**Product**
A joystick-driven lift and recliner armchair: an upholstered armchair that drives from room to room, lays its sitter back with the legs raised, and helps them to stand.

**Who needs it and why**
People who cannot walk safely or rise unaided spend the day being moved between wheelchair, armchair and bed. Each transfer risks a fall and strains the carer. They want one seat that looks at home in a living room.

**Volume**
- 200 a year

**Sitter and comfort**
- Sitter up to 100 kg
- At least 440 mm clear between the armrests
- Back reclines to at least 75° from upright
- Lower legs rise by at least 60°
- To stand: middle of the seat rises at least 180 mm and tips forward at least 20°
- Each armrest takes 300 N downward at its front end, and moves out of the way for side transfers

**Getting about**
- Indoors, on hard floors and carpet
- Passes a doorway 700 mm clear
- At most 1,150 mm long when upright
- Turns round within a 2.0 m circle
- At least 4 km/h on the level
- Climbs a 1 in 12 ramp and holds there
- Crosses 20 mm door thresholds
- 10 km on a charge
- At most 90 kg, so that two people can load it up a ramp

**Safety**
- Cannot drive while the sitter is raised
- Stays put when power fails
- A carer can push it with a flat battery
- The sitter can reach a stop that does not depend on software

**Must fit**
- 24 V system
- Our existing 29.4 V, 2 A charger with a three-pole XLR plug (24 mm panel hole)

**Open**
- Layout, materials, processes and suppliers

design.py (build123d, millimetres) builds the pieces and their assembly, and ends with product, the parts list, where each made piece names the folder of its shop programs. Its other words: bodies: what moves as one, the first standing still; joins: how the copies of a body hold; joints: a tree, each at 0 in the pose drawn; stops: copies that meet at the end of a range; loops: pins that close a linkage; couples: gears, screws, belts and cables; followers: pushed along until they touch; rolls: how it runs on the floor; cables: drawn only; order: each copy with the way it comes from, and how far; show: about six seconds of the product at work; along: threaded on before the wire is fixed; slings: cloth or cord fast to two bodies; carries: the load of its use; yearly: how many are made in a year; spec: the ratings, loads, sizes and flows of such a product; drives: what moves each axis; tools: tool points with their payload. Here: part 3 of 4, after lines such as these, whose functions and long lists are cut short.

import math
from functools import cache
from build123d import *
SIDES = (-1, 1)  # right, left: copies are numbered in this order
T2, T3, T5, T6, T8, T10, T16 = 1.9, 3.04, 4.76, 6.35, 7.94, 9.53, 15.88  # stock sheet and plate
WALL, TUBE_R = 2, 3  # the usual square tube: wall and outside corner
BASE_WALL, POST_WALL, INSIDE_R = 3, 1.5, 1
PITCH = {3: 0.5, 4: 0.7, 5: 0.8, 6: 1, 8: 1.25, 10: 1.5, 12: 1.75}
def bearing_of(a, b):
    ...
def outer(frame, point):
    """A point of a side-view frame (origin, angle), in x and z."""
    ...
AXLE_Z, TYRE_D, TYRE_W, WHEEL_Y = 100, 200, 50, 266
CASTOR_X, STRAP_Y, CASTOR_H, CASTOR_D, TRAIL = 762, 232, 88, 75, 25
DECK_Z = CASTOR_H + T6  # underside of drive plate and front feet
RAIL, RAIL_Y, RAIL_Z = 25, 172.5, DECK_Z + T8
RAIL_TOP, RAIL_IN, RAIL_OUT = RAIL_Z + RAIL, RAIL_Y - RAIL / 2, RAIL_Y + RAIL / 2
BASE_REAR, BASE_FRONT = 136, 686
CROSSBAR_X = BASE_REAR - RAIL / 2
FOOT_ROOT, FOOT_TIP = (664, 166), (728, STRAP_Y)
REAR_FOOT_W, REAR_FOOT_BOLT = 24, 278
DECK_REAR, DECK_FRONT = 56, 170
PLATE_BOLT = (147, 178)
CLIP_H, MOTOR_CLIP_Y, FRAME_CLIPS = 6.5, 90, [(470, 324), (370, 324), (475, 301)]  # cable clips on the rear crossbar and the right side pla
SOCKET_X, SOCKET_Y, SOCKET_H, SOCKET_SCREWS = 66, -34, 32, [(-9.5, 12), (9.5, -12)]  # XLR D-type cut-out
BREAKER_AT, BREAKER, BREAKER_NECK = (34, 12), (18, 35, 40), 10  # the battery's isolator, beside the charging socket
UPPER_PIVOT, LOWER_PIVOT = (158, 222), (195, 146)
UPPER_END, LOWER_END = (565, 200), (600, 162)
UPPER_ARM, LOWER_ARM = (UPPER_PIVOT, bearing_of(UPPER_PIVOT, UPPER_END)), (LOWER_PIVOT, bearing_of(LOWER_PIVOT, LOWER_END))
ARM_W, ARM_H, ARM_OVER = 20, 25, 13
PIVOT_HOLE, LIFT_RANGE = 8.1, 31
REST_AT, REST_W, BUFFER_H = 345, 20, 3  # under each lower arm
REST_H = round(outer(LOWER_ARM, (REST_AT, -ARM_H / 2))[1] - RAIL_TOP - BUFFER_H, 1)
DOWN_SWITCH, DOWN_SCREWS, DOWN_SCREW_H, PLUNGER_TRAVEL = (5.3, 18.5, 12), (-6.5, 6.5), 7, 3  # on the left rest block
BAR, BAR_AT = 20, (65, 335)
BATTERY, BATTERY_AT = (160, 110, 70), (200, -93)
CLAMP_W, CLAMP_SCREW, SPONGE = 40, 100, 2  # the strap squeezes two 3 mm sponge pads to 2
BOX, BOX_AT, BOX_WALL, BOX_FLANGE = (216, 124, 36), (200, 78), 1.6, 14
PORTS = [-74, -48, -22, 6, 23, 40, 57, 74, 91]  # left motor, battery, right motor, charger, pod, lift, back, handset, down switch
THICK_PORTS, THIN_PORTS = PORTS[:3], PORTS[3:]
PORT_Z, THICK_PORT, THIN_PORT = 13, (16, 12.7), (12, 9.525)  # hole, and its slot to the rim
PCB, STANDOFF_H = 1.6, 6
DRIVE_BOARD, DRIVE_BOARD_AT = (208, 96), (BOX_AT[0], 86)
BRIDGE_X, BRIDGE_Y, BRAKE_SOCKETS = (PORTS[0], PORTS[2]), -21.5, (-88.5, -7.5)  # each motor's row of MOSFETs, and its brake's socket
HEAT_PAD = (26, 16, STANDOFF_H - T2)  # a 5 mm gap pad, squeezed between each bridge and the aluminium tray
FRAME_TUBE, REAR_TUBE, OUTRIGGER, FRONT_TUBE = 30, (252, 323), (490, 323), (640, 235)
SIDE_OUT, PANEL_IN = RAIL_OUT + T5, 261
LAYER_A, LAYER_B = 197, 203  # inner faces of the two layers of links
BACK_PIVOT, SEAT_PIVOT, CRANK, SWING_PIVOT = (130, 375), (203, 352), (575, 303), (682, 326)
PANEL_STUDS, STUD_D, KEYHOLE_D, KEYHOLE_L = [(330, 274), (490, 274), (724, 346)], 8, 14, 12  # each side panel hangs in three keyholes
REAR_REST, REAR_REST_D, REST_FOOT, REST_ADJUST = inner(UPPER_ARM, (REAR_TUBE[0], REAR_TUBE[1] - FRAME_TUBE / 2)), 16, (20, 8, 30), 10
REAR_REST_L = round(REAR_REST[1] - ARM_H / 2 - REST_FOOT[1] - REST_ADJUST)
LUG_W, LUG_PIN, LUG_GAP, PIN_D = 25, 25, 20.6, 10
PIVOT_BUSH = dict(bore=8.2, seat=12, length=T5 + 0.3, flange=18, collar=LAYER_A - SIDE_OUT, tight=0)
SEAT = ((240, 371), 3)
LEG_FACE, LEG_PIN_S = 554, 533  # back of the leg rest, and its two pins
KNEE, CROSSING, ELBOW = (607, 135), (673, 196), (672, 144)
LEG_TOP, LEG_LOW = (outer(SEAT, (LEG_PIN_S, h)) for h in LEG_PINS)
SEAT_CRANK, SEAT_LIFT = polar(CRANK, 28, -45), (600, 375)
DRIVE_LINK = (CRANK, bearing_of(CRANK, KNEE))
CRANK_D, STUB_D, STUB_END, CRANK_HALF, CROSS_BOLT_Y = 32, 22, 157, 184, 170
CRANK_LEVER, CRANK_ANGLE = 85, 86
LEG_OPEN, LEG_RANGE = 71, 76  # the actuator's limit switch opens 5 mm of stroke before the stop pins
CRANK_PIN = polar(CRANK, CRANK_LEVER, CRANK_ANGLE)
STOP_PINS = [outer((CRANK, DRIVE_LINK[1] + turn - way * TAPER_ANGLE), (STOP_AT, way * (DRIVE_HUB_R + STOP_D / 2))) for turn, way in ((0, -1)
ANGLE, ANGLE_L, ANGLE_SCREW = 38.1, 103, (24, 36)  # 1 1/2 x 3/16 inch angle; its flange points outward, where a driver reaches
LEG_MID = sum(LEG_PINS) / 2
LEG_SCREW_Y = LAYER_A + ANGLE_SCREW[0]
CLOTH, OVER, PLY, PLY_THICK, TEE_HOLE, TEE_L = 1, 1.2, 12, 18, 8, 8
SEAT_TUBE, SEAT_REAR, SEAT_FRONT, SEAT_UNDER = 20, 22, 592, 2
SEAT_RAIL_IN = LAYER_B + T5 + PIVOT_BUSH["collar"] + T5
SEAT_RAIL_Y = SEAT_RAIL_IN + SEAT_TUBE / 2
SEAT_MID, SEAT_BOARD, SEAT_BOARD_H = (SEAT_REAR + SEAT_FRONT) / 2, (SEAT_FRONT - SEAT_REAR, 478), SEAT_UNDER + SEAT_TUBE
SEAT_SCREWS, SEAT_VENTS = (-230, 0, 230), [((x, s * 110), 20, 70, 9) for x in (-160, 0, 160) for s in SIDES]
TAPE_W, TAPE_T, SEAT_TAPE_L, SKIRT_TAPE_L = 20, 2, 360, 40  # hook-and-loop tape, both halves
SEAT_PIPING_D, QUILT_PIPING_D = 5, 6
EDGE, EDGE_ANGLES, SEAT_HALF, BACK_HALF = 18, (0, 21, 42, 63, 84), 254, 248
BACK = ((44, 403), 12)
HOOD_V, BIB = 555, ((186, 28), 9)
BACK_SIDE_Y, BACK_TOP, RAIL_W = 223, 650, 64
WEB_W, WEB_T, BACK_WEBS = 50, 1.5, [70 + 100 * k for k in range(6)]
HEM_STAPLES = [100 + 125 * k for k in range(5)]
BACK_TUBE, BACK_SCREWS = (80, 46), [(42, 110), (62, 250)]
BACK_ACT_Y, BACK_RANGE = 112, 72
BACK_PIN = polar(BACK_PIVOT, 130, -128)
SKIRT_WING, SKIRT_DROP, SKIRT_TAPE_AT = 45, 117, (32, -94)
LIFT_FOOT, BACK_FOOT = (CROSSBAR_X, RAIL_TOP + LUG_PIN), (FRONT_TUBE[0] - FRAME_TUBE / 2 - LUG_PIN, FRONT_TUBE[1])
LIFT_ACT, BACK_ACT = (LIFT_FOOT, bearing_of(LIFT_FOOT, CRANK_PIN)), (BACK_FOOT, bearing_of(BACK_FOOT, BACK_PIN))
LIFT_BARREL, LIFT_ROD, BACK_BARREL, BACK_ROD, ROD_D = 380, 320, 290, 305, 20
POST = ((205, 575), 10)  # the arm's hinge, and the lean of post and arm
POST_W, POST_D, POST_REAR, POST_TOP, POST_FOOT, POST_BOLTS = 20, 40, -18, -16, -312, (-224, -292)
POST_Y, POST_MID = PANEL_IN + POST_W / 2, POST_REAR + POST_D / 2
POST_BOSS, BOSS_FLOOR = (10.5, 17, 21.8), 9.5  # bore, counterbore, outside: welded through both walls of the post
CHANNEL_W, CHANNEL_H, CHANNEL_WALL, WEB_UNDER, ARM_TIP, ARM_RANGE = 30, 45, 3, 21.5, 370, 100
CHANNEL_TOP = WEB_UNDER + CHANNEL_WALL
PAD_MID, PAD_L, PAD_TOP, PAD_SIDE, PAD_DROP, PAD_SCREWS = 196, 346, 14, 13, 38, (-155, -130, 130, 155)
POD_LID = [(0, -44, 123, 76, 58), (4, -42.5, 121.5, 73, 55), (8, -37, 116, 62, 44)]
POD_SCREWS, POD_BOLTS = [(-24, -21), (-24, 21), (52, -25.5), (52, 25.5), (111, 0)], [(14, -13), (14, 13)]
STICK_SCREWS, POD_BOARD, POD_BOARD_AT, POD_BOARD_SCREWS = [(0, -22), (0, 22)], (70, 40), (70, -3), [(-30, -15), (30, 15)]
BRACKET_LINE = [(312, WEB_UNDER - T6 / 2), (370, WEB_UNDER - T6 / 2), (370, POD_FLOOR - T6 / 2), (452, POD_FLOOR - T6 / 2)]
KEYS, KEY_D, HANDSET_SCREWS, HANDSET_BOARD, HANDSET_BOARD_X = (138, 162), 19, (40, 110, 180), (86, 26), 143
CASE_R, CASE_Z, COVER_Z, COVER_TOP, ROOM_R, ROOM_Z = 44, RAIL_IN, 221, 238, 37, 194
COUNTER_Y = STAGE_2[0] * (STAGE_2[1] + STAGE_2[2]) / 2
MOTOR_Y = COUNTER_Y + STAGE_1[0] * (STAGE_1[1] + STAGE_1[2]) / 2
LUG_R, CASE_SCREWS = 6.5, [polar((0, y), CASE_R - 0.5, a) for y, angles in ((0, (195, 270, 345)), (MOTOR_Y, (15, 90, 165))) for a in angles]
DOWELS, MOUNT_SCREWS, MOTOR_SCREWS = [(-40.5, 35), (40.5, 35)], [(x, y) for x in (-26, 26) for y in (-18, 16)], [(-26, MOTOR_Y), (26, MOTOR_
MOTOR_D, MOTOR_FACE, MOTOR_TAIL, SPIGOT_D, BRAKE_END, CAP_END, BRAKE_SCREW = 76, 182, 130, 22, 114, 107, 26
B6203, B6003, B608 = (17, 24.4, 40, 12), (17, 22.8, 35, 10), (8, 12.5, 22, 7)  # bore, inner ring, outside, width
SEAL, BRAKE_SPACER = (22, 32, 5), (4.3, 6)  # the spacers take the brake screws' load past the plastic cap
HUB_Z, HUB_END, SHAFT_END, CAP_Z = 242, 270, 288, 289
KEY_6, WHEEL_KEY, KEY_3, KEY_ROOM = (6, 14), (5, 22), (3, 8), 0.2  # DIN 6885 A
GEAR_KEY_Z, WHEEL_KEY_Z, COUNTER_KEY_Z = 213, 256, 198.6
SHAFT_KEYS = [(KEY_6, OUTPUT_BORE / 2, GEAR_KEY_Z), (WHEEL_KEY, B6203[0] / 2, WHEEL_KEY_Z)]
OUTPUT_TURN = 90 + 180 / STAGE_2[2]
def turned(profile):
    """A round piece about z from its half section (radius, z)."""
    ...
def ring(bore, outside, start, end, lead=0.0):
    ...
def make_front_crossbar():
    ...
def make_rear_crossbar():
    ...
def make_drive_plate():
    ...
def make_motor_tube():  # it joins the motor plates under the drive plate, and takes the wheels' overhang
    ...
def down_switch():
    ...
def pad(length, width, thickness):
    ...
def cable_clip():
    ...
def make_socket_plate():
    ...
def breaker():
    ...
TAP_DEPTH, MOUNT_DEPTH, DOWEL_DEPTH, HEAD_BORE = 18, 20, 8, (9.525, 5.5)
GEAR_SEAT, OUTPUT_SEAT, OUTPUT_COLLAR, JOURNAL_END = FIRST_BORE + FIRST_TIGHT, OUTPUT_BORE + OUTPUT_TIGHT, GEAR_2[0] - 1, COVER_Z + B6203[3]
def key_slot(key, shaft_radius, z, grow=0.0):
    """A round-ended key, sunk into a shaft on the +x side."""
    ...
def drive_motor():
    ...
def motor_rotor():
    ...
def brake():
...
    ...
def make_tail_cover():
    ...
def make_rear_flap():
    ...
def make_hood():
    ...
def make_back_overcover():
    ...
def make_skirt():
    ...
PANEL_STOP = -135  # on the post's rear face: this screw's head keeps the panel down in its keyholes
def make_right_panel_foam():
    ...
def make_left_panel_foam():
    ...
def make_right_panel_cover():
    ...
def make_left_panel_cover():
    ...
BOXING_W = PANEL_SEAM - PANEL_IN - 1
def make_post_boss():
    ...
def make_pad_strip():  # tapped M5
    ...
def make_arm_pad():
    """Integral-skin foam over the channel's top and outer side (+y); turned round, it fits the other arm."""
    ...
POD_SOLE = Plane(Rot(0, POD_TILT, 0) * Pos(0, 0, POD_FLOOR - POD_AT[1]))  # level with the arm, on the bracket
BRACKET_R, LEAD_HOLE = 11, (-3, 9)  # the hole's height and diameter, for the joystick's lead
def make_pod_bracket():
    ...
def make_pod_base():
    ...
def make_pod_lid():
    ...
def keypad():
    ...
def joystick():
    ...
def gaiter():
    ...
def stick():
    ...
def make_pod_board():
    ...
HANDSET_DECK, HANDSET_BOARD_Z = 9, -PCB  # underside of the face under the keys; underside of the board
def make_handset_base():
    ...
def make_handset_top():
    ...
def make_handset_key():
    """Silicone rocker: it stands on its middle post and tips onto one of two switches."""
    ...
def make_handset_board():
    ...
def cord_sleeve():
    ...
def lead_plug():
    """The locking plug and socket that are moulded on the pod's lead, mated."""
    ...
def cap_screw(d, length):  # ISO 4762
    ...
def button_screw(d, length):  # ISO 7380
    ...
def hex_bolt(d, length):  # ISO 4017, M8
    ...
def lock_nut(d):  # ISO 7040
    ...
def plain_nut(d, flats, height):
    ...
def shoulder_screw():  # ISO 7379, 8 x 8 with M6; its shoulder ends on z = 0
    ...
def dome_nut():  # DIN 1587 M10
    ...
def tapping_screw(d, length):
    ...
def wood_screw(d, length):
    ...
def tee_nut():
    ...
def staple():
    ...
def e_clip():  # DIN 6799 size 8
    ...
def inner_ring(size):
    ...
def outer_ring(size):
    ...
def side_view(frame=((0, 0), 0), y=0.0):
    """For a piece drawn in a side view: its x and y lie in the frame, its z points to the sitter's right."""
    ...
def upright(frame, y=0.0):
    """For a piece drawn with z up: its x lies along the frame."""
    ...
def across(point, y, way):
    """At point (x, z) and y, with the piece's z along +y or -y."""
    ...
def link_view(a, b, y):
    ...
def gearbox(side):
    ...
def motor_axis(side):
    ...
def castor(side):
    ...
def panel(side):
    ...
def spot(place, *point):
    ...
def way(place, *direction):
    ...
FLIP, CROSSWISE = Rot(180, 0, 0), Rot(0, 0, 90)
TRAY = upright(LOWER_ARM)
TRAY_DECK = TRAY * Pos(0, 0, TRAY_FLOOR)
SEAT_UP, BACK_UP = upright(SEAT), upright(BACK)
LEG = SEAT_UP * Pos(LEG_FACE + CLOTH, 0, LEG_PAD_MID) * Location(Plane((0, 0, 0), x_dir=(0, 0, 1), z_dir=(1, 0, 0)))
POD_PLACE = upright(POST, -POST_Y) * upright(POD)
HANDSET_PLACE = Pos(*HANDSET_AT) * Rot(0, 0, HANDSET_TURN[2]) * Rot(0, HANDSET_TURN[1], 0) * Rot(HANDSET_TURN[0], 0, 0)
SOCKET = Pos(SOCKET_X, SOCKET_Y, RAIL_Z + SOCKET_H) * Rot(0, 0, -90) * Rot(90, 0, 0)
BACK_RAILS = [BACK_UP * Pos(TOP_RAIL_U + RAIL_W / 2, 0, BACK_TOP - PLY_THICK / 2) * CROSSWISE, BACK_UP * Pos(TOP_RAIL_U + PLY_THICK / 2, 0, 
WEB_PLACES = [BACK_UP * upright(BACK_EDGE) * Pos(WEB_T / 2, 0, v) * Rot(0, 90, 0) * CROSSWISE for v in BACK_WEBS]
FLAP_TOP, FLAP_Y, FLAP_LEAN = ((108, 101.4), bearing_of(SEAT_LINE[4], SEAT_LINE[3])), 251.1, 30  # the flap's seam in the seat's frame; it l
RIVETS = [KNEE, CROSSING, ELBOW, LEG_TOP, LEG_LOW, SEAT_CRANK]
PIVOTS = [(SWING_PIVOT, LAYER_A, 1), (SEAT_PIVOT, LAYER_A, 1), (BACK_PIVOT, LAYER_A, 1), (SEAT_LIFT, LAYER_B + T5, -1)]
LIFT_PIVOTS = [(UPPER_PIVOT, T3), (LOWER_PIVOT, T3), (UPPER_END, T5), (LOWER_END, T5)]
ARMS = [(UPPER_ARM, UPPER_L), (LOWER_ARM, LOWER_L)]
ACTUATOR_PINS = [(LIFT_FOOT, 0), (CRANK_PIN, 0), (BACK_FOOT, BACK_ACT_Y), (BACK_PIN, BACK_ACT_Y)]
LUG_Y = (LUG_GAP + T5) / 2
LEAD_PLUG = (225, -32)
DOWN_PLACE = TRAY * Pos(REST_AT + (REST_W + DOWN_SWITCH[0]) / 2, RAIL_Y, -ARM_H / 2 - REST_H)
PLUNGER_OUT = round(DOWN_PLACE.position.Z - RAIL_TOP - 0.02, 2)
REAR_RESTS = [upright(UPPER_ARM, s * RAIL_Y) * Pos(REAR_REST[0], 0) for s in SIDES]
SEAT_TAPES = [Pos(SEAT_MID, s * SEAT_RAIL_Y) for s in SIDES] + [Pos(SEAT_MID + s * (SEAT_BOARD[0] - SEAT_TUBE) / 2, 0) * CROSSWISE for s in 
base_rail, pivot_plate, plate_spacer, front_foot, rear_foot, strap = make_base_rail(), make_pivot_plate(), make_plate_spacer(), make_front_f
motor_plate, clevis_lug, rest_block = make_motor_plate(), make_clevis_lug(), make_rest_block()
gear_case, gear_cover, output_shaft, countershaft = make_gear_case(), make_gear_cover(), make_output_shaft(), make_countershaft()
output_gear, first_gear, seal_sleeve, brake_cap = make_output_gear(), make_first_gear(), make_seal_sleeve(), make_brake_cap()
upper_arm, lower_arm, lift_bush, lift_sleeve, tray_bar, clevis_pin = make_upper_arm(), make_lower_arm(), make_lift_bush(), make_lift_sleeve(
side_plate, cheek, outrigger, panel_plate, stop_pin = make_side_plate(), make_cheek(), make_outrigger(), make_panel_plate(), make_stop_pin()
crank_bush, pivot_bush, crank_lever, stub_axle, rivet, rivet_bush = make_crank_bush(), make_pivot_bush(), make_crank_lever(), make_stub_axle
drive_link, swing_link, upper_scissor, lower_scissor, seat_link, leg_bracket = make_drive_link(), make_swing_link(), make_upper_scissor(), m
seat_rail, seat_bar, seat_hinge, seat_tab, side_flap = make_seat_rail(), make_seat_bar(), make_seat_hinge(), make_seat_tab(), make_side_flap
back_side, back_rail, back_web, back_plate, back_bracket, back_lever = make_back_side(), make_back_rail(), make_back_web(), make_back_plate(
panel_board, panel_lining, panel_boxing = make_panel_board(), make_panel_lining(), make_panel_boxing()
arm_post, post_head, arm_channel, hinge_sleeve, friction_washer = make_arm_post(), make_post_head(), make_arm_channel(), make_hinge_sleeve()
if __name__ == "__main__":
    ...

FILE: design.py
    pad_strip, arm_pad, handset_key = make_pad_strip(), make_arm_pad(), make_handset_key()
    post_plate, post_boss, rear_rest, back_hem = make_post_plate(), make_post_boss(), make_rear_rest(), make_back_hem()
    bought = cache(lambda maker, *sizes: maker(*sizes))
    axles = [gearbox(s) * Rot(0, 0, OUTPUT_TURN) for s in SIDES]
    counters = [gearbox(s) * Pos(0, COUNTER_Y) * Rot(0, 0, -90) for s in SIDES]
    rotors = [gearbox(s) * Pos(0, MOTOR_Y) * Rot(0, 0, -90) for s in SIDES]
    counter_bearings = [at * Pos(0, 0, z) for at in counters for z in (ROOM_Z - B608[3], COVER_Z)]
    castor_axles = [castor(s) * Pos(-TRAIL, 0, CASTOR_D / 2) * Rot(90, 0, 0) for s in SIDES]
    pads = [upright(POST, s * POST_Y) * Pos(PAD_MID, 0, CHANNEL_TOP) for s in SIDES]
    foot_angle = bearing_of(FOOT_ROOT, FOOT_TIP)
    nut_y = RAIL_IN - T3
    ports = {x: TRAY_DECK * Pos(BOX_AT[0] + x, BOX_AT[1] - BOX[1] / 2 - BOX_WALL / 2 + PORT_Z * math.tan(math.radians(3)), PORT_Z) * Rot(87, 0, 0) for x in PORTS}

    assembly = Compound(children=[
        Pos(0, 0, DECK_Z + T8 / 2) * make_drive_plate(),  # Drive plate-1
        *[Pos(0, s * STRAP_Y, CASTOR_H + T6 / 2) * strap for s in SIDES],  # Strap
        Pos(CROSSBAR_X, 0, RAIL_Z + RAIL / 2) * CROSSWISE * make_rear_crossbar(),  # Rear crossbar-1
        *[across((CROSSBAR_X, RAIL_Z + RAIL / 2), s * RAIL_OUT, s) * bought(tube_plug, RAIL, RAIL, BASE_WALL) for s in SIDES],  # Crossbar plug
        *[Pos(BASE_REAR, s * RAIL_Y, RAIL_Z + RAIL / 2) * Rot(90 - 90 * s, 0, 0) * FLIP * base_rail for s in SIDES],  # Base rail
        Pos(BASE_FRONT - RAIL / 2, 0, RAIL_Z + RAIL / 2) * CROSSWISE * make_front_crossbar(),  # Front crossbar-1
        *[side_view(y=s * (RAIL_Y + k * (RAIL + T3) / 2)) * pivot_plate for s in SIDES for k in SIDES],  # Pivot plate
        *[Pos(FOOT_ROOT[0], s * FOOT_ROOT[1], DECK_Z + T8 / 2) * Rot(0, 0, s * foot_angle) * front_foot for s in SIDES],  # Front foot
        *[Pos(CROSSBAR_X, 0, 0) * Rot(0, 0, 90 * s) * rear_foot for s in SIDES],  # Rear foot
        *[side_view(((0, AXLE_Z), 0), s * (CASE_Z - T10 / 2)) * motor_plate for s in SIDES],  # Motor plate
        Pos(DECK_REAR + RAIL / 2, 0, DECK_Z - RAIL / 2) * CROSSWISE * make_motor_tube(),  # Motor tube-1
        *[side_view(((CROSSBAR_X, RAIL_TOP), 90), s * LUG_Y) * clevis_lug for s in SIDES],  # Clevis lug
        *[side_view(((BACK_FOOT[0] + LUG_PIN, BACK_FOOT[1]), 180), BACK_ACT_Y + s * LUG_Y) * clevis_lug for s in SIDES],  # Clevis lug
        *[TRAY * Pos(REST_AT, s * RAIL_Y, -ARM_H / 2 - REST_H) * rest_block for s in SIDES],  # Rest block
        *[TRAY * Pos(REST_AT, s * RAIL_Y, -ARM_H / 2 - REST_H) * bought(pad, REST_W, REST_W, BUFFER_H) for s in SIDES],  # Buffer
        DOWN_PLACE * down_switch(),  # Down switch-1
        DOWN_PLACE * ring(0, 3, -PLUNGER_OUT, 10 - PLUNGER_OUT, 0.8),  # Down plunger-1
        *[DOWN_PLACE * Pos(DOWN_SWITCH[0] / 2, y, DOWN_SCREW_H) * Rot(0, 90, 0) * bought(cap_screw, 3, 10) for y in DOWN_SCREWS],  # Switch screw
        *[Pos(CROSSBAR_X, s * MOTOR_CLIP_Y, RAIL_TOP) * bought(cable_clip) for s in SIDES],  # Cable clip
        *[across(p, -RAIL_OUT, 1) * bought(cable_clip) for p in FRAME_CLIPS],  # Cable clip
        SOCKET * make_socket_plate(),  # Socket plate-1
        SOCKET * Pos(0, 0, T3 / 2) * charge_socket(),  # Charging socket-1
        *[SOCKET * Pos(*p, T3 / 2 + 2) * bought(button_screw, 3, 6) for p in SOCKET_SCREWS],  # Socket screw
        SOCKET * Pos(*BREAKER_AT, -T3 / 2) * breaker(),  # Breaker-1
        SOCKET * Pos(*BREAKER_AT, T3 / 2) * plain_nut(BREAKER_NECK, 16, 5),  # Breaker nut-1
        *[across(PLATE_BOLT, s * RAIL_Y, s) * plate_spacer for s in SIDES],  # Plate spacer
        *[across(PLATE_BOLT, s * (RAIL_OUT + T3), s) * bought(button_screw, 6, 40) for s in SIDES],  # Spacer screw
        *[across(PLATE_BOLT, s * nut_y, -s) * bought(lock_nut, 6) for s in SIDES],  # Spacer nut
        *[at * bought(hex_bolt, 8, 25) for s in SIDES for at in (Pos(FOOT_TIP[0], s * STRAP_Y, CASTOR_H) * FLIP, Pos(CROSSBAR_X, s * REAR_FOOT_BOLT, RAIL_Z + T6))],  # Foot bolt
        *[at * bought(lock_nut, 8) for s in SIDES for at in (Pos(FOOT_TIP[0], s * STRAP_Y, RAIL_Z), Pos(CROSSBAR_X, s * REAR_FOOT_BOLT, DECK_Z) * FLIP)],  # Foot nut
        *[castor(s) * bought(castor_stem) for s in SIDES],  # Castor stem
        *[castor(s) * bought(castor_body) for s in SIDES],  # Castor body
        *[at * bought(castor_wheels) for at in castor_axles],  # Castor wheel
        *[at * Pos(0, 0, 20 * k) * bought(castor_tread) for at in castor_axles for k in SIDES],  # Castor tread
        *[castor(s) * Pos(0, 0, DECK_Z) * bought(dome_nut) for s in SIDES],  # Castor nut
        *[gearbox(s) * gear_case for s in SIDES],  # Gear case
        *[gearbox(s) * gear_cover for s in SIDES],  # Gear cover
        *[gearbox(s) * Pos(*p, COVER_Z - 6) * bought(ring, 0, 4, 0, 12, 0.4) for s in SIDES for p in DOWELS],  # Dowel
        *[gearbox(s) * Pos(*p, COVER_TOP - HEAD_BORE[1]) * bought(cap_screw, 5, 25) for s in SIDES for p in CASE_SCREWS],  # Case screw
        *[gearbox(s) * Pos(*p, CASE_Z - T10) * FLIP * bought(cap_screw, 6, 25) for s in SIDES for p in MOUNT_SCREWS],  # Mount screw
        *[motor_axis(s) * bought(drive_motor) for s in SIDES],  # Drive motor
        *[at * bought(motor_rotor) for at in rotors],  # Motor rotor
        *[gearbox(s) * Pos(*p, ROOM_Z) * bought(cap_screw, 5, 20) for s in SIDES for p in MOTOR_SCREWS],  # Motor screw
        *[motor_axis(s) * bought(brake) for s in SIDES],  # Brake
        *[at * bought(brake_hub) for at in rotors],  # Brake hub
        *[at * bought(brake_disc) for at in rotors],  # Brake disc
        *[motor_axis(s) * bought(release_lever) for s in SIDES],  # Release lever
        *[motor_axis(s) * brake_cap for s in SIDES],  # Brake cap
        *[motor_axis(s) * Pos(0, k * BRAKE_SCREW) * bought(ring, *BRAKE_SPACER, CAP_END, BRAKE_END) for s in SIDES for k in SIDES],  # Brake spacer
        *[motor_axis(s) * Pos(0, k * BRAKE_SCREW, CAP_END) * FLIP * bought(button_screw, 4, 30) for s in SIDES for k in SIDES],  # Brake screw
        *[at * countershaft for at in counters],  # Countershaft
        *[at * first_gear for at in counters],  # First gear
        *[at * bought(key_slot, KEY_3, GEAR_SEAT / 2, COUNTER_KEY_Z) for at in counters],  # Small key
        *[at * bought(inner_ring, B608) for at in counter_bearings],  # Counter bearing inner
        *[at * bought(outer_ring, B608) for at in counter_bearings],  # Counter bearing outer
        *[at * output_shaft for at in axles],  # Output shaft
        *[at * output_gear for at in axles],  # Output gear
        *[at * bought(key_slot, *SHAFT_KEYS[0]) for at in axles],  # Gear key
        *[at * bought(key_slot, *SHAFT_KEYS[1]) for at in axles],  # Wheel key
        *[at * Pos(0, 0, ROOM_Z - B6003[3]) * bought(inner_ring, B6003) for at in axles],  # Tail bearing inner
        *[at * Pos(0, 0, ROOM_Z - B6003[3]) * bought(outer_ring, B6003) for at in axles],  # Tail bearing outer
        *[at * Pos(0, 0, COVER_Z) * bought(inner_ring, B6203) for at in axles],  # Wheel bearing inner
        *[at * Pos(0, 0, COVER_Z) * bought(outer_ring, B6203) for at in axles],  # Wheel bearing outer
        *[at * Pos(0, 0, COVER_TOP - SEAL[2] + 0.3) * bought(ring, SEAL[0], SEAL[1], 0, SEAL[2], 0.4) for at in axles],  # Shaft seal
        *[at * seal_sleeve for at in axles],  # Seal sleeve
        *[at * bought(wheel_hub) for at in axles],  # Wheel hub
        *[at * Pos(0, 0, WHEEL_Y) * bought(tyre) for at in axles],  # Tyre
        *[at * Pos(0, 0, HUB_END) * bought(ring, 13, 24, 0, 2.5) for at in axles],  # Wheel washer
        *[at * Pos(0, 0, HUB_END + 2.5) * bought(lock_nut, 12) for at in axles],  # Wheel nut
        *[at * bought(hub_cap) for at in axles],  # Hub cap
        *[upright(UPPER_ARM, s * RAIL_Y) * upper_arm for s in SIDES],  # Upper arm
        *[upright(LOWER_ARM, s * RAIL_Y) * lower_arm for s in SIDES],  # Lower arm
        *[upright(arm, s * RAIL_Y) * Pos(length / 2 + k * (length / 2 + ARM_OVER), 0) * Rot(0, 90 * k, 0) * bought(tube_plug, ARM_H, ARM_W, WALL) for s in SIDES for arm, length in ARMS for k in SIDES],  # Arm plug
        *[across(p, s * (RAIL_Y + k * ARM_W / 2), s * k) * lift_bush for s in SIDES for p, _ in LIFT_PIVOTS for k in SIDES],  # Lift bush
        *[across(p, s * RAIL_Y, s) * lift_sleeve for s in SIDES for p, _ in LIFT_PIVOTS],  # Lift sleeve
        *[across(p, s * (RAIL_OUT + t), s) * bought(button_screw, 8, 45) for s in SIDES for p, t in LIFT_PIVOTS],  # Lift bolt
        *[across(p, s * nut_y, -s) * bought(lock_nut, 8) for s in SIDES for p, _ in LIFT_PIVOTS],  # Lift nut
        *[TRAY * Pos(x, 0) * CROSSWISE * tray_bar for x in BAR_AT],  # Tray bar
        TRAY * make_tray(),  # Tray-1
        *[TRAY * Pos(*p, -BAR / 2 - T2) * FLIP * bought(tapping_screw, 4.8, 13) for p in TRAY_SCREWS],  # Tray screw
        *[TRAY_DECK * Pos(*p) * bought(turned, ((2, -0.9), (2.7, -0.9), (2.7, 0), (3.95, 0), (3.95, 2), (2, 2))).moved(Pos(0, 0, -T2) * FLIP) for p in TRAY_BOLTS],  # Clinch nut
        *[TRAY_DECK * Pos(*p, T2 if k < 2 else BOX_WALL) * bought(button_screw, 4, 8) for k, p in enumerate(TRAY_BOLTS)],  # Deck screw
        TRAY_DECK * Pos(*BATTERY_AT) * battery(),  # Battery-1
        TRAY_DECK * Pos(*BATTERY_AT) * make_battery_strap(),  # Battery strap-1
        *[TRAY_DECK * Pos(BATTERY_AT[0] + s * 60, BATTERY_AT[1], BATTERY[2] + SPONGE) * bought(pad, 25, CLAMP_W, SPONGE) for s in SIDES],  # Battery pad
        *[TRAY_DECK * Pos(*p, -T2) * bought(ring, 3, 4.2, 0, STANDOFF_H) for p in STANDOFFS],  # Standoff
        TRAY_DECK * Pos(*DRIVE_BOARD_AT, STANDOFF_H - T2) * make_drive_board(),  # Drive board-1
        *[TRAY_DECK * Pos(*DRIVE_BOARD_AT, HEAT_PAD[2]) * Pos(x, BRIDGE_Y) * bought(pad, *HEAT_PAD) for x in BRIDGE_X],  # Heat pad
        *[TRAY_DECK * Pos(*p, STANDOFF_H - T2 + PCB) * bought(button_screw, 3, 6) for p in STANDOFFS],  # Board screw
        TRAY_DECK * Pos(*BOX_AT) * make_controller_cover(),  # Controller cover-1
        *[ports[x] * bought(grommet, THICK_PORT[0], 10.2, BOX_WALL + 0.6) for x in THICK_PORTS],  # Large grommet
        *[ports[x] * bought(grommet, THIN_PORT[0], 5.2, BOX_WALL + 0.6) for x in THIN_PORTS],  # Small grommet
        *[side_view(y=s * (RAIL_OUT + T5 / 2)) * side_plate for s in SIDES],  # Side plate
        *[side_view(y=s * (RAIL_IN - T3 / 2)) * cheek for s in SIDES],  # Cheek
        upright((REAR_TUBE, 0)) * CROSSWISE * make_rear_tube(),  # Rear tube-1
        upright((FRONT_TUBE, 0)) * CROSSWISE * make_front_tube(),  # Front tube-1
        *[upright((OUTRIGGER, 0), s * SIDE_OUT) * Rot(0, 0, 90 * s) * outrigger for s in SIDES],  # Outrigger
        *[side_view(y=s * (PANEL_IN - T3 / 2)) * panel_plate for s in SIDES],  # Panel plate
        *[side_view(y=s * (PANEL_IN - T3 - T10 / 2)) * post_plate for s in SIDES],  # Post plate
        *[at * Pos(0, 0, REAR_REST[1]) * rear_rest for at in REAR_RESTS],  # Rear rest

        *[at * Pos(0, 0, ARM_H / 2) * bought(rest_foot) for at in REAR_RESTS],  # Rest foot
        *[at * Pos(0, 0, REAR_REST[1] - REAR_REST_L) * FLIP * bought(plain_nut, 8, 13, 4) for at in REAR_RESTS],  # Rest nut
        *[across(p, s * RAIL_OUT, -s) * bought(plain_nut, 8, 14, 6.5) for s in SIDES for p in (SEAT_PIVOT, BACK_PIVOT)],  # Weld nut
        *[across(p, s * RAIL_OUT, s) * stop_pin for s in SIDES for p in STOP_PINS],  # Stop pin
        *[across(CRANK, s * SIDE_OUT, s) * crank_bush for s in SIDES],  # Crank bush
        across(CRANK, 0, 1) * make_crank_tube(),  # Crank tube-1
        *[side_view((CRANK, CRANK_ANGLE), s * LUG_Y) * crank_lever for s in SIDES],  # Crank lever
        *[across(CRANK, 0, s) * stub_axle for s in SIDES],  # Stub axle
        *[Pos(CRANK[0] + CRANK_D / 2, s * CROSS_BOLT_Y, CRANK[1]) * Rot(0, 90, 0) * bought(cap_screw, 8, 45) for s in SIDES],  # Cross bolt
        *[Pos(CRANK[0] - CRANK_D / 2, s * CROSS_BOLT_Y, CRANK[1]) * Rot(0, -90, 0) * bought(lock_nut, 8) for s in SIDES],  # Cross nut
        *[side_view(DRIVE_LINK, s * (LAYER_A + T5 / 2)) * drive_link for s in SIDES],  # Drive link
        *[link_view(SWING_PIVOT, ELBOW, s * (LAYER_A + T5 / 2)) * swing_link for s in SIDES],  # Swing link
        *[link_view(KNEE, LEG_TOP, s * (LAYER_B + T5 / 2)) * upper_scissor for s in SIDES],  # Upper scissor
        *[link_view(ELBOW, LEG_LOW, s * (LAYER_B + T5 / 2)) * lower_scissor for s in SIDES],  # Lower scissor
        *[link_view(SEAT_CRANK, SEAT_LIFT, s * (LAYER_B + T5 / 2)) * seat_link for s in SIDES],  # Seat link
        *[SEAT_UP * Pos(LEG_FACE, s * (LAYER_A + T5), LEG_MID) * Rot(90 - 90 * s, 0, 0) * Rot(0, 0, 180) * leg_bracket for s in SIDES],  # Leg bracket
        *[across(p, s * (LAYER_A + T5), s) * rivet for s in SIDES for p in RIVETS],  # Rivet
        *[across(p, s * LAYER_B, -s) * rivet_bush for s in SIDES for p in RIVETS],  # Rivet bush
        *[across(p, s * y, -s * k) * pivot_bush for s in SIDES for p, y, k in PIVOTS],  # Pivot bush
        *[across(p, s * (y + k * PIVOT_BUSH["length"]), s * k) * bought(ring, 8.4, 16, 0, 1.6) for s in SIDES for p, y, k in PIVOTS],  # Pivot washer
        *[across(p, s * (y + k * (PIVOT_BUSH["length"] + 1.6)), s * k) * bought(button_screw, 8, 30) for s in SIDES for p, y, k in PIVOTS],  # Pivot bolt
        *[across(p, s * (y - k * (PIVOT_BUSH["collar"] + T5)), -s * k) * bought(lock_nut, 8) for s in SIDES for p, y, k in (PIVOTS[0], PIVOTS[3])],  # Pivot nut
        upright(LIFT_ACT) * actuator(LIFT_BARREL, (0, 0, 1), (0, -26, 0)),  # Lift actuator-1
        upright((CRANK_PIN, LIFT_ACT[1])) * actuator_rod(LIFT_ROD),  # Lift rod-1
        upright(BACK_ACT, BACK_ACT_Y) * actuator(BACK_BARREL, (0, -1, 0), (0, 0, 12)),  # Back actuator-1
        upright((BACK_PIN, BACK_ACT[1]), BACK_ACT_Y) * actuator_rod(BACK_ROD),  # Back rod-1
        *[across(p, y - LUG_GAP / 2 - T5, -1) * clevis_pin for p, y in ACTUATOR_PINS],  # Clevis pin
        *[across(p, y - LUG_GAP / 2 - T5 + PIN_GRIP + 0.02, 1) * bought(e_clip) for p, y in ACTUATOR_PINS],  # Pin clip
        LEG * Pos(0, 0, PLY / 2) * make_leg_board(),  # Leg board-1
        LEG * Pos(0, 0, -CLOTH / 2) * make_leg_lining(),  # Leg lining-1
        LEG * make_leg_foam(),  # Leg foam-1
        LEG * make_leg_cover(),  # Leg cover-1
        side_view(SEAT) * make_quilt_foam(),  # Quilt foam-1
        side_view(SEAT) * make_quilt_cover(),  # Quilt cover-1
        SEAT_UP * Pos(QUILT_BACK + QUILT_PIPING_D / 2, 0) * Rot(0, 90, 0) * quilt_piping(),  # Quilt piping-1
        *[SEAT_UP * Pos(LEG_FACE - T5, s * LEG_SCREW_Y, LEG_MID + k * ANGLE_SCREW[1]) * Rot(0, -90, 0) * bought(button_screw, 6, 16) for s in SIDES for k in SIDES],  # Leg screw
        *[SEAT_UP * Pos(LEG_FACE + CLOTH + PLY, s * LEG_SCREW_Y, LEG_MID + k * ANGLE_SCREW[1]) * Rot(0, 90, 0) * bought(tee_nut) for s in SIDES for k in SIDES],  # Tee nut
        *[SEAT_UP * Pos(0, s * SEAT_RAIL_Y, SEAT_UNDER + SEAT_TUBE / 2) * seat_rail for s in SIDES],  # Seat rail
        *[SEAT_UP * Pos(x, 0, SEAT_UNDER + SEAT_TUBE / 2) * CROSSWISE * seat_bar for x in (SEAT_REAR + SEAT_TUBE / 2, SEAT_FRONT - SEAT_TUBE / 2)],  # Seat bar
        *[side_view(SEAT, s * (LAYER_A + T5 / 2)) * seat_hinge for s in SIDES],  # Seat hinge
        *[side_view(SEAT, s * (SEAT_RAIL_IN - T5 / 2)) * seat_tab for s in SIDES],  # Seat tab
        SEAT_UP * Pos(SEAT_MID, 0, SEAT_BOARD_H + PLY / 2) * make_seat_board(),  # Seat board-1
        *[SEAT_UP * Pos(SEAT_MID + x, s * SEAT_RAIL_Y, SEAT_BOARD_H + PLY) * bought(tapping_screw, 4.8, 22) for x in SEAT_SCREWS for s in SIDES],  # Seat screw
        side_view(SEAT) * make_seat_foam(),  # Seat foam-1
        side_view(SEAT) * make_seat_cover(),  # Seat cover-1
        SEAT_UP * Pos(0, 0, -CLOTH / 2) * make_seat_hem(),  # Seat hem-1
        *[SEAT_UP * Pos(0, 0, SEAT_UNDER) * at * bought(pad, SEAT_TAPE_L, TAPE_W, TAPE_T) for at in SEAT_TAPES],  # Seat tape
        *[side_view(SEAT, s * (side_face(SEAT_HALF) + SEAT_PIPING_D / 2)) * bought(seat_piping) for s in SIDES],  # Seat piping
        side_view(SEAT) * make_seat_overcover(),  # Seat overcover-1
        side_view(SEAT) * make_apron(),  # Apron-1
        *[SEAT_UP * upright(FLAP_TOP, s * FLAP_Y) * Rot(s * FLAP_LEAN - 90, 0, 0) * side_flap for s in SIDES],  # Side flap
        *[side_view(BACK, s * (BACK_SIDE_Y + PLY_THICK / 2)) * back_side for s in SIDES],  # Back side
        *[at * back_rail for at in BACK_RAILS],  # Back rail
        *[at * Pos(*p, PLY_THICK / 2) * bought(wood_screw, 3.5, 40) for at in BACK_RAILS for p in RAIL_SCREWS],  # Rail screw
        *[at * back_web for at in WEB_PLACES],  # Back web
        *[at * Pos(s * (BACK_SIDE_Y + PLY_THICK / 2) + 3 * a, 12 * b, WEB_T / 2 + 0.6) * CROSSWISE * bought(staple) for at in WEB_PLACES for s in SIDES for a in SIDES for b in SIDES],  # Staple
        BACK_UP * upright((BACK_TUBE, 0)) * CROSSWISE * make_back_tube(),  # Back tube-1
        *[side_view(BACK, s * (BACK_SIDE_Y - T3 / 2)) * back_plate for s in SIDES],  # Back plate
        *[side_view(BACK, s * (LAYER_A + T5 / 2)) * back_bracket for s in SIDES],  # Back bracket
        *[side_view(BACK, BACK_ACT_Y + s * LUG_Y) * back_lever for s in SIDES],  # Back lever
        *[across(outer(BACK, p), s * (BACK_SIDE_Y - T3), -s) * bought(button_screw, 6, 20) for s in SIDES for p in BACK_SCREWS],  # Back screw
        *[across(outer(BACK, p), s * (BACK_SIDE_Y + PLY_THICK), s) * bought(tee_nut) for s in SIDES for p in BACK_SCREWS],  # Tee nut
        side_view(BACK) * make_back_foam(),  # Back foam-1
        side_view(BACK) * make_back_cover(),  # Back cover-1
        *[BACK_UP * Pos(CLOTH / 2, s * (BACK_SIDE_Y + BACK_HEM[1] / 2), BACK_HEM[0] / 2) * Rot(0, 90, 0) * back_hem for s in SIDES],  # Back hem
        *[BACK_UP * Pos(-0.6, s * (BACK_SIDE_Y + PLY_THICK / 2), v) * Rot(0, -90, 0) * bought(staple) for s in SIDES for v in HEM_STAPLES],  # Staple
        side_view(BACK) * make_tail_foam(),  # Tail foam-1
        side_view(BACK) * make_tail_cover(),  # Tail cover-1
        side_view(BACK) * make_rear_flap(),  # Rear flap-1
        side_view(BACK) * make_hood(),  # Hood-1
        BACK_UP * side_view(BIB) * make_back_overcover(),  # Back overcover-1
        side_view(BACK) * make_skirt(),  # Skirt-1
        *[BACK_UP * across(SKIRT_TAPE_AT, s * PANEL_IN, s) * bought(pad, TAPE_W, SKIRT_TAPE_L, TAPE_T) for s in SIDES],  # Skirt tape
        *[side_view(y=s * (PANEL_IN + CLOTH + PLY / 2)) * panel_board for s in SIDES],  # Panel board
        *[side_view(y=s * (PANEL_IN + CLOTH / 2)) * panel_lining for s in SIDES],  # Panel lining
        *[side_view(y=s * (PANEL_IN + BOXING_W / 2)) * panel_boxing for s in SIDES],  # Panel boxing
        panel(-1) * make_right_panel_foam(),  # Right panel foam-1
        panel(1) * make_left_panel_foam(),  # Left panel foam-1
        panel(-1) * make_right_panel_cover(),  # Right panel cover-1
        panel(1) * make_left_panel_cover(),  # Left panel cover-1
        *[across(p, s * (PANEL_IN + CLOTH + PLY - TEE_L), -s) * bought(shoulder_screw) for s in SIDES for p in PANEL_STUDS],  # Panel screw
        *[upright(POST, s * POST_Y) * Pos(POST_REAR, 0, PANEL_STOP) * Rot(0, -90, 0) * bought(tapping_screw, 5.5, 13) for s in SIDES],  # Panel stop screw
        *[across(p, s * (PANEL_IN + CLOTH + PLY), s) * bought(tee_nut) for s in SIDES for p in PANEL_STUDS],  # Tee nut
        *[upright(POST, s * POST_Y) * Pos(POST_MID, 0) * Rot(0, -90, 0) * Rot(90, 0, 0) * arm_post for s in SIDES],  # Arm post
        *[side_view(POST, s * POST_Y) * post_head for s in SIDES],  # Post head
        *[across(p, s * PANEL_IN, s) * post_boss for s in SIDES for p in POST_HOLES],  # Post boss
        *[across(p, s * (PANEL_IN + BOSS_FLOOR), s) * bought(cap_screw, 10, 25) for s in SIDES for p in POST_HOLES],  # Post bolt
        *[upright(POST, s * POST_Y) * Pos(0, 0, CHANNEL_TOP) * FLIP * arm_channel for s in SIDES],  # Arm channel
        *[across(POST[0], s * POST_Y, s) * hinge_sleeve for s in SIDES],  # Hinge sleeve
        *[across(POST[0], s * POST_Y + k * T16 / 2, k) * friction_washer for s in SIDES for k in SIDES],  # Friction washer
        *[across(POST[0], s * POST_Y + k * CHANNEL_W / 2, k) * bought(button_screw, 8, 12) for s in SIDES for k in SIDES],  # Hinge screw
        *[at * Pos(0, 0, T6 / 2) * pad_strip for at in pads],  # Pad strip
        *[at * Rot(0, 0, 90 - 90 * s) * arm_pad for s, at in zip(SIDES, pads)],  # Arm pad
        *[pads[k] * Pos(a, 0, -CHANNEL_WALL) * FLIP * bought(button_screw, 5, 8) for k, places in enumerate((PAD_SCREWS[1:2], PAD_SCREWS[1:])) for a in places],  # Pad screw
        upright(POST, -POST_Y) * make_pod_bracket(),  # Pod bracket-1
        upright(POST, -POST_Y) * Pos(BRACKET_LINE[1][0], 0, LEAD_HOLE[0]) * Rot(0, 90, 0) * grommet(LEAD_HOLE[1], 5.2, T6),  # Lead grommet-1
        upright(POST, -POST_Y) * Pos(LEAD_PLUG[0], 0, LEAD_PLUG[1]) * Rot(0, 90, 0) * lead_plug(),  # Lead plug-1
        *[pads[0] * Pos(a, 0, -CHANNEL_WALL - T6) * FLIP * bought(button_screw, 5, 16) for a in PAD_SCREWS[2:]],  # Bracket screw
        *[POD_PLACE * POD_SOLE.location * Pos(*p, -T6) * FLIP * bought(button_screw, 5, 12) for p in POD_BOLTS],  # Pod bolt
        *[POD_PLACE * POD_SOLE.location * Pos(*p) * FLIP * bought(ring, 5, 6, -8, 0) for p in POD_BOLTS],  # Insert
        POD_PLACE * make_pod_base(),  # Pod base-1
        POD_PLACE * make_pod_lid(),  # Pod lid-1
        *[POD_PLACE * Pos(*p, -3) * FLIP * bought(tapping_screw, 2.9, 9.5) for p in POD_SCREWS + STICK_SCREWS],  # Pod screw
        POD_PLACE * Pos(0, 0, POD_LID[-1][0] - 0.4) * keypad(),  # Keypad-1
        POD_PLACE * joystick(),  # Joystick-1
        POD_PLACE * gaiter(),  # Gaiter-1
        POD_PLACE * stick(),  # Stick-1
        POD_PLACE * Pos(POD_BOARD_AT[0], 0, POD_BOARD_AT[1]) * make_pod_board(),  # Pod board-1
        *[POD_PLACE * Pos(POD_BOARD_AT[0] + x, y, POD_BOARD_AT[1]) * FLIP * bought(tapping_screw, 2.2, 6.5) for x, y in POD_BOARD_SCREWS],  # Pod board screw
        HANDSET_PLACE * make_handset_base(),  # Handset base-1
        HANDSET_PLACE * make_handset_top(),  # Handset top-1
        HANDSET_PLACE * Pos(HANDSET_BOARD_X, 0, HANDSET_BOARD_Z) * make_handset_board(),  # Handset board-1
        *[HANDSET_PLACE * Pos(x, 0) * handset_key for x in KEYS],  # Handset key
        *[HANDSET_PLACE * Pos(x, 0, -4) * FLIP * bought(tapping_screw, 2.2, 9.5) for x in HANDSET_SCREWS],  # Handset screw
        HANDSET_PLACE * Rot(0, -90, 0) * cord_sleeve(),  # Cord sleeve-1
    ])

BLACK, BLUE, PALE, SILVER = "black paint", "#4c74ab fabric", "#6686b4 fabric", "#a9abad paint"
S235, S355, TURNING, GEAR_STEEL = "mild steel S235", "structural steel S355", "free-cutting steel 11SMnPb30", "case-hardening steel 16MnCr5"


def made(material, finish, *names, **more):
    return {name: {"folder": name.lower().replace(" ", "_"), "material": material, "finish": finish, **more} for name in names}


def standard(**names):
    return {name.replace("_", " "): {"bought": size} for name, size in names.items()}


def unit(name, **parts):
    """The parts of one bought unit: finish, material, grams."""
    return {part.replace("_", " "): {"bought": name, "finish": p[0], "material": p[1], "grams": p[2], **(p[3] if len(p) > 3 else {})} for part, p in parts.items()}


def tapped(d, *holes, male=False):
    return {"threads": [{"male": male, "d": d, "pitch": PITCH[d], "from": list(a), "to": list(b)} for a, b in holes]}


pieces = {
    **made(S235, BLACK, "Pivot plate", "Rear foot", "Rest block", "Socket plate", "Plate spacer", "Tray bar", "Cheek", "Rear tube", "Front tube", "Outrigger", "Rear rest", "Leg bracket", "Seat bar", "Seat hinge",
           "Seat tab", "Post boss", "Back plate"),
    **made(S235, "zinc steel", "Pad strip"),
    **made(S355, BLACK, "Drive plate", "Strap", "Front foot", "Rear crossbar", "Base rail", "Front crossbar", "Motor plate", "Clevis lug", "Upper arm", "Lower arm", "Side plate", "Panel plate", "Crank tube",
           "Crank lever", "Stub axle", "Drive link", "Swing link", "Upper scissor", "Lower scissor", "Seat link", "Seat rail", "Back bracket", "Back lever", "Arm post", "Post head", "Arm channel", "Pod bracket",
           "Motor tube", "Post plate", "Stop pin", "Back tube"),
    **made(TURNING, "zinc steel", "Clevis pin", "Hinge sleeve", "Lift sleeve"),
    **made("cold-heading steel C10C", "zinc steel", "Rivet", set=True),
    **made("stainless steel 303", "stainless steel", "Seal sleeve"),
    **made(GEAR_STEEL, "steel", "Countershaft", "First gear", "Output gear"),
    **made("alloy steel 42CrMo4", "steel", "Output shaft"),
    **made("phosphor bronze", "bronze", "Lift bush", "Crank bush", "Pivot bush", "Rivet bush"),
    **made("acetal (POM)", "black plastic", "Friction washer"),
    **made("aluminium 6061-T6", "aluminium", "Gear case", "Gear cover"),
    **made("aluminium 5052-H32", BLACK, "Tray", "Battery strap"),
    **made("ABS", "black plastic", "Controller cover"),
    **made("PA12", "#26272a plastic", "Brake cap", "Pod base", "Pod lid", "Handset base", "Handset top"),
    **made("silicone", "#f0f0f0 plastic", "Handset key"),
    **made("FR4", "green plastic", "Drive board", "Pod board", "Handset board"),
    **made("plywood", "birch", "Leg board", "Seat board", "Back side", "Back rail", "Panel board"),
    **made("foam", "#4c74ab foam", "Leg foam", "Quilt foam", "Seat foam", "Back foam", "Tail foam", "Right panel foam", "Left panel foam"),
    **made("foam", "#26272a foam", "Arm pad"),
    **made("fabric", "#26272a fabric", "Back web"),
    **made("fabric", BLUE, "Leg lining", "Leg cover", "Quilt cover", "Seat cover", "Seat hem", "Back cover", "Back hem", "Tail cover", "Rear flap", "Skirt", "Panel lining", "Panel boxing", "Right panel cover", "Left panel cover"),
    **made("fabric", PALE, "Seat overcover", "Apron", "Side flap", "Hood", "Back overcover"),
    # Threadlocker holds the castor and breaker nuts and every screw in a tapped hole, weld nut, tee nut, clinch nut or insert; all other nuts lock.
    **standard(Socket_screw="ISO7380 M3x6", Breaker_nut="ISO4035 M10x1", Switch_screw="ISO4762 M3x10", Spacer_nut="ISO7040 M6", Foot_nut="ISO7040 M8", Rest_nut="ISO4035 M8",
               Dowel="ISO2338 4x12", Case_screw="ISO4762 M5x25", Mount_screw="ISO4762 M6x25", Motor_screw="ISO4762 M5x20", Brake_screw="ISO7380 M4x30", Counter_bearing_inner="BEARING 608",
               Counter_bearing_outer="BEARING 608", Tail_bearing_inner="BEARING 6003", Tail_bearing_outer="BEARING 6003", Wheel_bearing_inner="BEARING 6203", Wheel_bearing_outer="BEARING 6203",
               Wheel_washer="ISO7089 M12", Wheel_nut="ISO7040 M12", Lift_nut="ISO7040 M8", Tray_screw="TAPPING 4.8x13", Clinch_nut="CLINCH M4", Deck_screw="ISO7380 M4x8",
               Standoff="STANDOFF M3x6", Board_screw="ISO7380 M3x6", Cross_bolt="ISO4762 M8x45", Cross_nut="ISO7040 M8", Pivot_washer="ISO7089 M8", Pivot_bolt="ISO7380 M8x30", Pivot_nut="ISO7040 M8",
               Pin_clip="DIN6799 8", Leg_screw="ISO7380 M6x16", Seat_screw="TAPPING 4.8x22", Rail_screw="WOOD 3.5x40", Back_screw="ISO7380 M6x20", Panel_stop_screw="TAPPING 5.5x13", Post_bolt="ISO4762 M10x25",
               Pad_screw="ISO7380 M5x8", Bracket_screw="ISO7380 M5x16", Insert="INSERT M5x8", Pod_screw="TAPPING 2.9x9.5",
               Pod_board_screw="TAPPING 2.2x6.5", Handset_screw="TAPPING 2.2x9.5"),
    "Hinge screw": {"bought": "ISO7380 M8x12", "finish": "zinc steel"},
    "Pod bolt": {"bought": "ISO7380 M5x12", "finish": "zinc steel"},
    "Lift bolt": {"bought": "ISO7380 M8x45", "finish": "zinc steel"},
    "Spacer screw": {"bought": "ISO7380 M6x40", "finish": "zinc steel"},
    "Foot bolt": {"bought": "ISO4017 M8x25", "finish": "zinc steel"},
    "Castor nut": {"bought": "DIN1587 M10", "finish": "blackened steel"},
    **unit("shoulder screw ISO 7379 8 x 8, M6", Panel_screw=("blackened steel", "steel", 10, tapped(6, ((0, 0, 0), (0, 0, -11)), male=True))),
    **unit("hexagon weld nut DIN 929 M8", Weld_nut=(BLACK, "steel", 6, tapped(8, ((0, 0, 0), (0, 0, 6.5))))),
    **unit("levelling foot M8 x 30 with nylon base 20", Rest_foot=("black plastic", "steel", 16, tapped(8, ((0, 0, REST_FOOT[1]), (0, 0, sum(REST_FOOT[1:]))), male=True))),
    **unit("push-pull thermal circuit breaker and isolator switch 50 A 50 V DC, neck M10x1",
           Breaker=("black plastic", "bakelite", 60, {"threads": [{"male": True, "d": BREAKER_NECK, "pitch": 1, "from": [0, 0, 0], "to": [0, 0, 12]}]})),
    **unit("sealed plunger limit switch 30 V 1 A, normally open, travel 3 mm", Down_switch=("black plastic", "PBT-GF30", 2.5), Down_plunger=("white plastic", "acetal (POM)", 0.1)),
    **unit("self-adhesive thermal gap pad 26 x 16 x 5, 5 W/mK", Heat_pad=("#85878c rubber", "silicone", 6)),
    **unit("locking cable plug and socket, 6 poles, 2 A, moulded on the lead", Lead_plug=("black plastic", "PVC", 9)),
    **unit("hook-and-loop tape 20 x 360, self-adhesive hook and sew-on loop", Seat_tape=("#26272a fabric", "fabric", 5)),
    **unit("hook-and-loop tape 20 x 40, sew-on hook and loop", Skirt_tape=("#26272a fabric", "fabric", 0.6)),
    **unit("covered piping 5 mm, 700 long", Seat_piping=(BLUE, "fabric", 7)),
    **unit("covered piping 6 mm, 980 long", Quilt_piping=(BLUE, "fabric", 14)),
    **unit("twin-wheel swivel castor 75 mm, 75 kg, stem M10x16", Castor_stem=("zinc steel", "steel", 70, tapped(10, ((0, 0, CASTOR_H), (0, 0, CASTOR_H + 16)), male=True)),
           Castor_body=("white plastic", "PA6", 80), Castor_wheel=("white plastic", "PA6", 90), Castor_tread=("#85878c rubber", "TPU", 22)),
    **unit("permanent-magnet DC motor 24 V 180 W 3200 rpm with 12-tooth pinion shaft and two flats on its tail",
           Drive_motor=(BLACK, "steel", 1050, {"threads": tapped(5, *[((x, 0, MOTOR_FACE), (x, 0, MOTOR_FACE - 11)) for x, _ in MOTOR_SCREWS])["threads"]
                                               + tapped(4, *[((0, s * BRAKE_SCREW, MOTOR_TAIL), (0, s * BRAKE_SCREW, MOTOR_TAIL + 10)) for s in SIDES])["threads"]}),
           Motor_rotor=("steel", "steel", 380)),
    **unit("spring-applied brake 24 V 8 W 2 N m with hand release and switch, hub for an 8 mm shaft with flats of 6", Brake=("zinc steel", "steel", 260), Brake_hub=("steel", "steel", 10),
           Brake_disc=("#5a4a3a plastic", "bakelite", 20), Release_lever=("zinc steel", "steel", 15)),
    **unit("wheelchair drive wheel 200 x 50, solid tyre, bore 17 with keyway", Wheel_hub=(SILVER, "aluminium", 650), Tyre=("#26272a rubber", "rubber", 520)),
    **unit("hub cap 48 mm", Hub_cap=(SILVER, "ABS", 8)),
    **unit("parallel key DIN 6885 A 6x6x14", Gear_key=("steel", "steel", 3.6)),
    **unit("parallel key DIN 6885 A 5x5x22", Wheel_key=("steel", "steel", 4.1)),
    **unit("parallel key DIN 6885 A 3x3x8", Small_key=("steel", "steel", 0.5)),
    **unit("radial shaft seal 22x32x5 NBR", Shaft_seal=("black rubber", "rubber NBR", 5)),
    **unit("XLR 3-pole panel socket for a 29.4 V 2 A charger", Charging_socket=("black plastic", "PA6", 18)),
    **unit("lithium-ion battery pack 25.2 V 15 Ah 60 A with protection board and thermistor", Battery=("#1f8fe8 plastic", "PVC", 2150)),
    **unit("split strain-relief bush, hole 16, for 9 to 10 mm cable", Large_grommet=("black rubber", "rubber", 1.4)),
    **unit("split strain-relief bush, hole 12, for 4 to 5 mm cable", Small_grommet=("black rubber", "rubber", 1)),
    **unit("split strain-relief bush, hole 9, for 5 mm cable", Lead_grommet=("black rubber", "rubber", 0.5)),
    **unit("self-adhesive cable clip 16 x 16", Cable_clip=("black plastic", "PA6", 0.7)),
    **unit("self-adhesive polyurethane pad 20 x 20 x 3, 90 Shore A", Buffer=("black rubber", "rubber", 1.4)),
    **unit("self-adhesive sponge pad 25 x 40 x 3", Battery_pad=("#26272a foam", "foam", 0.5)),
    **unit("steel spacer 4.3 x 6 x 7", Brake_spacer=("zinc steel", "steel", 0.8)),
    **unit("ribbed tube plug 25 x 25", Crossbar_plug=("black plastic", "HDPE", 3)),
    **unit("ribbed tube plug 25 x 20", Arm_plug=("black plastic", "HDPE", 2.5)),
    **unit("linear actuator 24 V 120 W 6000 N stroke 230, self-locking, limit switches at 416 and 645 between the eyes, volt-free position switch closed from 490 up", Lift_actuator=("black plastic", "PA6-GF30", 2000), Lift_rod=("chrome", "steel", 400)),
    **unit("linear actuator 24 V 80 W 3000 N stroke 160, self-locking, limit switches at 399 and 551 between the eyes, volt-free position switch closed from 540 up", Back_actuator=("black plastic", "PA6-GF30", 1750), Back_rod=("chrome", "steel", 350)),
    **unit("tee nut M6 x 8", Tee_nut=("zinc steel", "steel", 4, tapped(6, ((0, 0, 1.2), (0, 0, -TEE_L))))),
    **unit("upholstery staple 12 x 10", Staple=("zinc steel", "steel", 0.15)),
    **unit("membrane keypad, 4 keys and 5 lamps", Keypad=("#4a4d52 plastic", "PET", 3)),
    **unit("Hall joystick 5 V, two axes with two opposed outputs each, self-centring", Joystick=("black plastic", "PA6", 45), Gaiter=("#303134 rubber", "rubber", 4), Stick=("#303134 plastic", "PA6", 10)),
    **unit("cord strain-relief sleeve for 4 mm cable", Cord_sleeve=("black rubber", "rubber", 1.5)),
}


def copies(name, *numbers):
    return [f"{name}-{n}" for n in numbers]


def every(name, count):
    return copies(name, *range(1, count + 1))


def own(k, *names):
    """The copies of side k (1 right, 2 left); (name, n) where each side has n of them."""
    return [c for name in names for c in (copies(name, k) if isinstance(name, str) else copies(name[0], *range(name[1] * (k - 1) + 1, name[1] * k + 1)))]


def some(k, name, count, *which):
    """Some of the count copies that side k has."""
    return copies(name, *[count * (k - 1) + n for n in which])


def both(*names):
    return own(1, *names) + own(2, *names)


def at(point, y=0.0):
    return [round(point[0], 3), y, round(point[1], 3)]


def heading(angle):
    return [round(v, 5) for v in (math.cos(math.radians(angle)), 0, math.sin(math.radians(angle)))]


HANDS = [(1, -1, "right"), (2, 1, "left")]
PITCHING, ROLLING = [0, -1, 0], [0, 1, 0]
UP, DOWN, FORE, AFT = [0, 0, 1], [0, 0, -1], [1, 0, 0], [-1, 0, 0]
GROMMETS = every("Large grommet", len(THICK_PORTS)) + every("Small grommet", len(THIN_PORTS))
PANEL_PIECES = ("Panel board", "Panel lining", "Panel boxing", ("Panel screw", 3), "Panel stop screw", "Skirt tape")
WEB_STAPLES = every("Staple", 8 * len(BACK_WEBS))
COVER_STAPLES = every("Staple", len(WEB_STAPLES) + 2 * len(HEM_STAPLES))[len(WEB_STAPLES):]

bodies = {
    "chassis": ["Drive plate-1"],
    "lower arms": [*both("Lower arm", "Tray bar", "Rest block", "Buffer", "Battery pad"), *[c for k in (1, 2) for c in some(k, "Lift bush", 8, 3, 4, 7, 8) + some(k, "Arm plug", 4, 3, 4)], "Tray-1", *every("Tray screw", 4), *every("Clinch nut", 6), *every("Deck screw", 6), "Battery-1",
                   "Battery strap-1", *every("Standoff", 6), "Drive board-1", *both("Heat pad", "Switch screw"), *every("Board screw", 6), "Controller cover-1", *GROMMETS, "Down switch-1"],
    "frame": [*both("Side plate", "Cheek", "Outrigger", "Panel plate", ("Stop pin", 2), "Crank bush", *PANEL_PIECES, "Arm post", "Post head", ("Post boss", 2), ("Post bolt", 2), "Post plate", "Rear rest", "Rest foot", "Rest nut", ("Weld nut", 2)),
              "Rear tube-1", "Front tube-1", "Skirt-1", *copies("Cable clip", 3, 4, 5),
              *copies("Clevis lug", 3, 4), "Clevis pin-3", "Pin clip-3", *copies("Tee nut", *range(9, 15)), *[f"{hand} panel {layer}-1" for hand in ("Right", "Left") for layer in ("foam", "cover")],
              *[c for k in (1, 2) for name in ("Lift sleeve", "Lift bolt", "Lift nut") for c in some(k, name, 4, 3, 4)],
              *[c for k in (1, 2) for name in ("Pivot bush", "Pivot washer", "Pivot bolt") for c in some(k, name, 4, 1, 2, 3)], *copies("Pivot nut", 1, 3)],
    "crank": ["Crank tube-1", *both("Crank lever", "Stub axle", "Cross bolt", "Cross nut", "Drive link"), *[c for k in (1, 2) for c in some(k, "Rivet", 6, 1, 6)], "Clevis pin-2", "Pin clip-2"],
    "leg rest": [*both("Leg bracket", ("Leg screw", 2), ("Tee nut", 2)), *[c for k in (1, 2) for c in some(k, "Rivet", 6, 4, 5)], "Leg board-1", "Leg lining-1", "Leg foam-1", "Leg cover-1", "Quilt foam-1", "Quilt cover-1", "Quilt piping-1", "Apron-1"],
    "seat": [*both("Seat rail", "Seat bar", "Seat hinge", "Seat tab", "Seat piping", "Side flap", "Handset key"), "Seat board-1", *every("Seat screw", 6), *every("Seat tape", 4), "Seat foam-1", "Seat cover-1", "Seat hem-1", "Seat overcover-1",
             *[c for name in ("Pivot bush", "Pivot washer", "Pivot bolt") for c in copies(name, 4, 8)], *copies("Pivot nut", 2, 4), "Handset base-1", "Handset top-1", "Handset board-1", *every("Handset screw", 3), "Cord sleeve-1"],
    "back": [*both("Back side", "Back rail", "Back plate", "Back bracket", "Back lever", ("Back screw", 2), "Back hem"), *every("Rail screw", 8), *every("Back web", 6), *WEB_STAPLES, *COVER_STAPLES, "Back tube-1", *copies("Tee nut", 5, 6, 7, 8),
             "Back foam-1", "Back cover-1", "Tail foam-1", "Tail cover-1", "Rear flap-1", "Hood-1", "Back overcover-1", "Clevis pin-4", "Pin clip-4"],
    "lift barrel": ["Lift actuator-1"], "lift rod": ["Lift rod-1"], "back barrel": ["Back actuator-1"], "back rod": ["Back rod-1"], "stick": ["Stick-1"], "down plunger": ["Down plunger-1"],
}
joints = [
    {"name": "lift", "type": "hinge", "on": "chassis", "moves": "lower arms", "at": at(LOWER_PIVOT), "axis": PITCHING, "range": [0, LIFT_RANGE], "after": {"leg rest": 0}},
    {"name": "frame pitch", "type": "hinge", "on": "lower arms", "moves": "frame", "at": at(LOWER_END), "axis": PITCHING},
    {"name": "leg rest", "type": "hinge", "on": "frame", "moves": "crank", "at": at(CRANK), "axis": PITCHING, "range": [0, LEG_RANGE], "after": {"lift": 0},
     "holds_by": ["Lift actuator-1", "Lift rod-1"]},  # the lift actuator drives it as well as holds it
    {"name": "seat pitch", "type": "hinge", "on": "frame", "moves": "seat", "at": at(SEAT_PIVOT), "axis": PITCHING},
    {"name": "recline", "type": "hinge", "on": "frame", "moves": "back", "at": at(BACK_PIVOT), "axis": PITCHING, "range": [0, BACK_RANGE]},
    {"name": "lift foot", "type": "hinge", "on": "chassis", "moves": "lift barrel", "at": at(LIFT_FOOT), "axis": PITCHING},
    {"name": "lift stroke", "type": "slide", "on": "lift barrel", "moves": "lift rod", "at": at(CRANK_PIN), "axis": heading(LIFT_ACT[1])},
    {"name": "back foot", "type": "hinge", "on": "frame", "moves": "back barrel", "at": at(BACK_FOOT, BACK_ACT_Y), "axis": PITCHING},
    {"name": "back stroke", "type": "slide", "on": "back barrel", "moves": "back rod", "at": at(BACK_PIN, BACK_ACT_Y), "axis": heading(BACK_ACT[1])},
    {"name": "down switch", "type": "slide", "on": "lower arms", "moves": "down plunger", "at": spot(DOWN_PLACE, 0, 0, 0), "axis": way(DOWN_PLACE, 0, 0, -1), "range": [0, PLUNGER_TRAVEL]},
]
loops = [{"between": ["lift rod", "crank"], "at": at(CRANK_PIN), "axis": PITCHING}, {"between": ["back rod", "back"], "at": at(BACK_PIN, BACK_ACT_Y), "axis": PITCHING}]
stops = [{"joint": "lift", "at": 0, "between": ["Buffer-1", "Base rail-1"]}, {"joint": "lift", "at": 0, "between": ["Rest foot-1", "Upper arm-1"]},
         {"joint": "leg rest", "at": 0, "between": ["Drive link-1", "Stop pin-1"]},
         {"joint": "leg rest", "at": LEG_RANGE, "between": ["Drive link-1", "Stop pin-2"]}]
couples = []
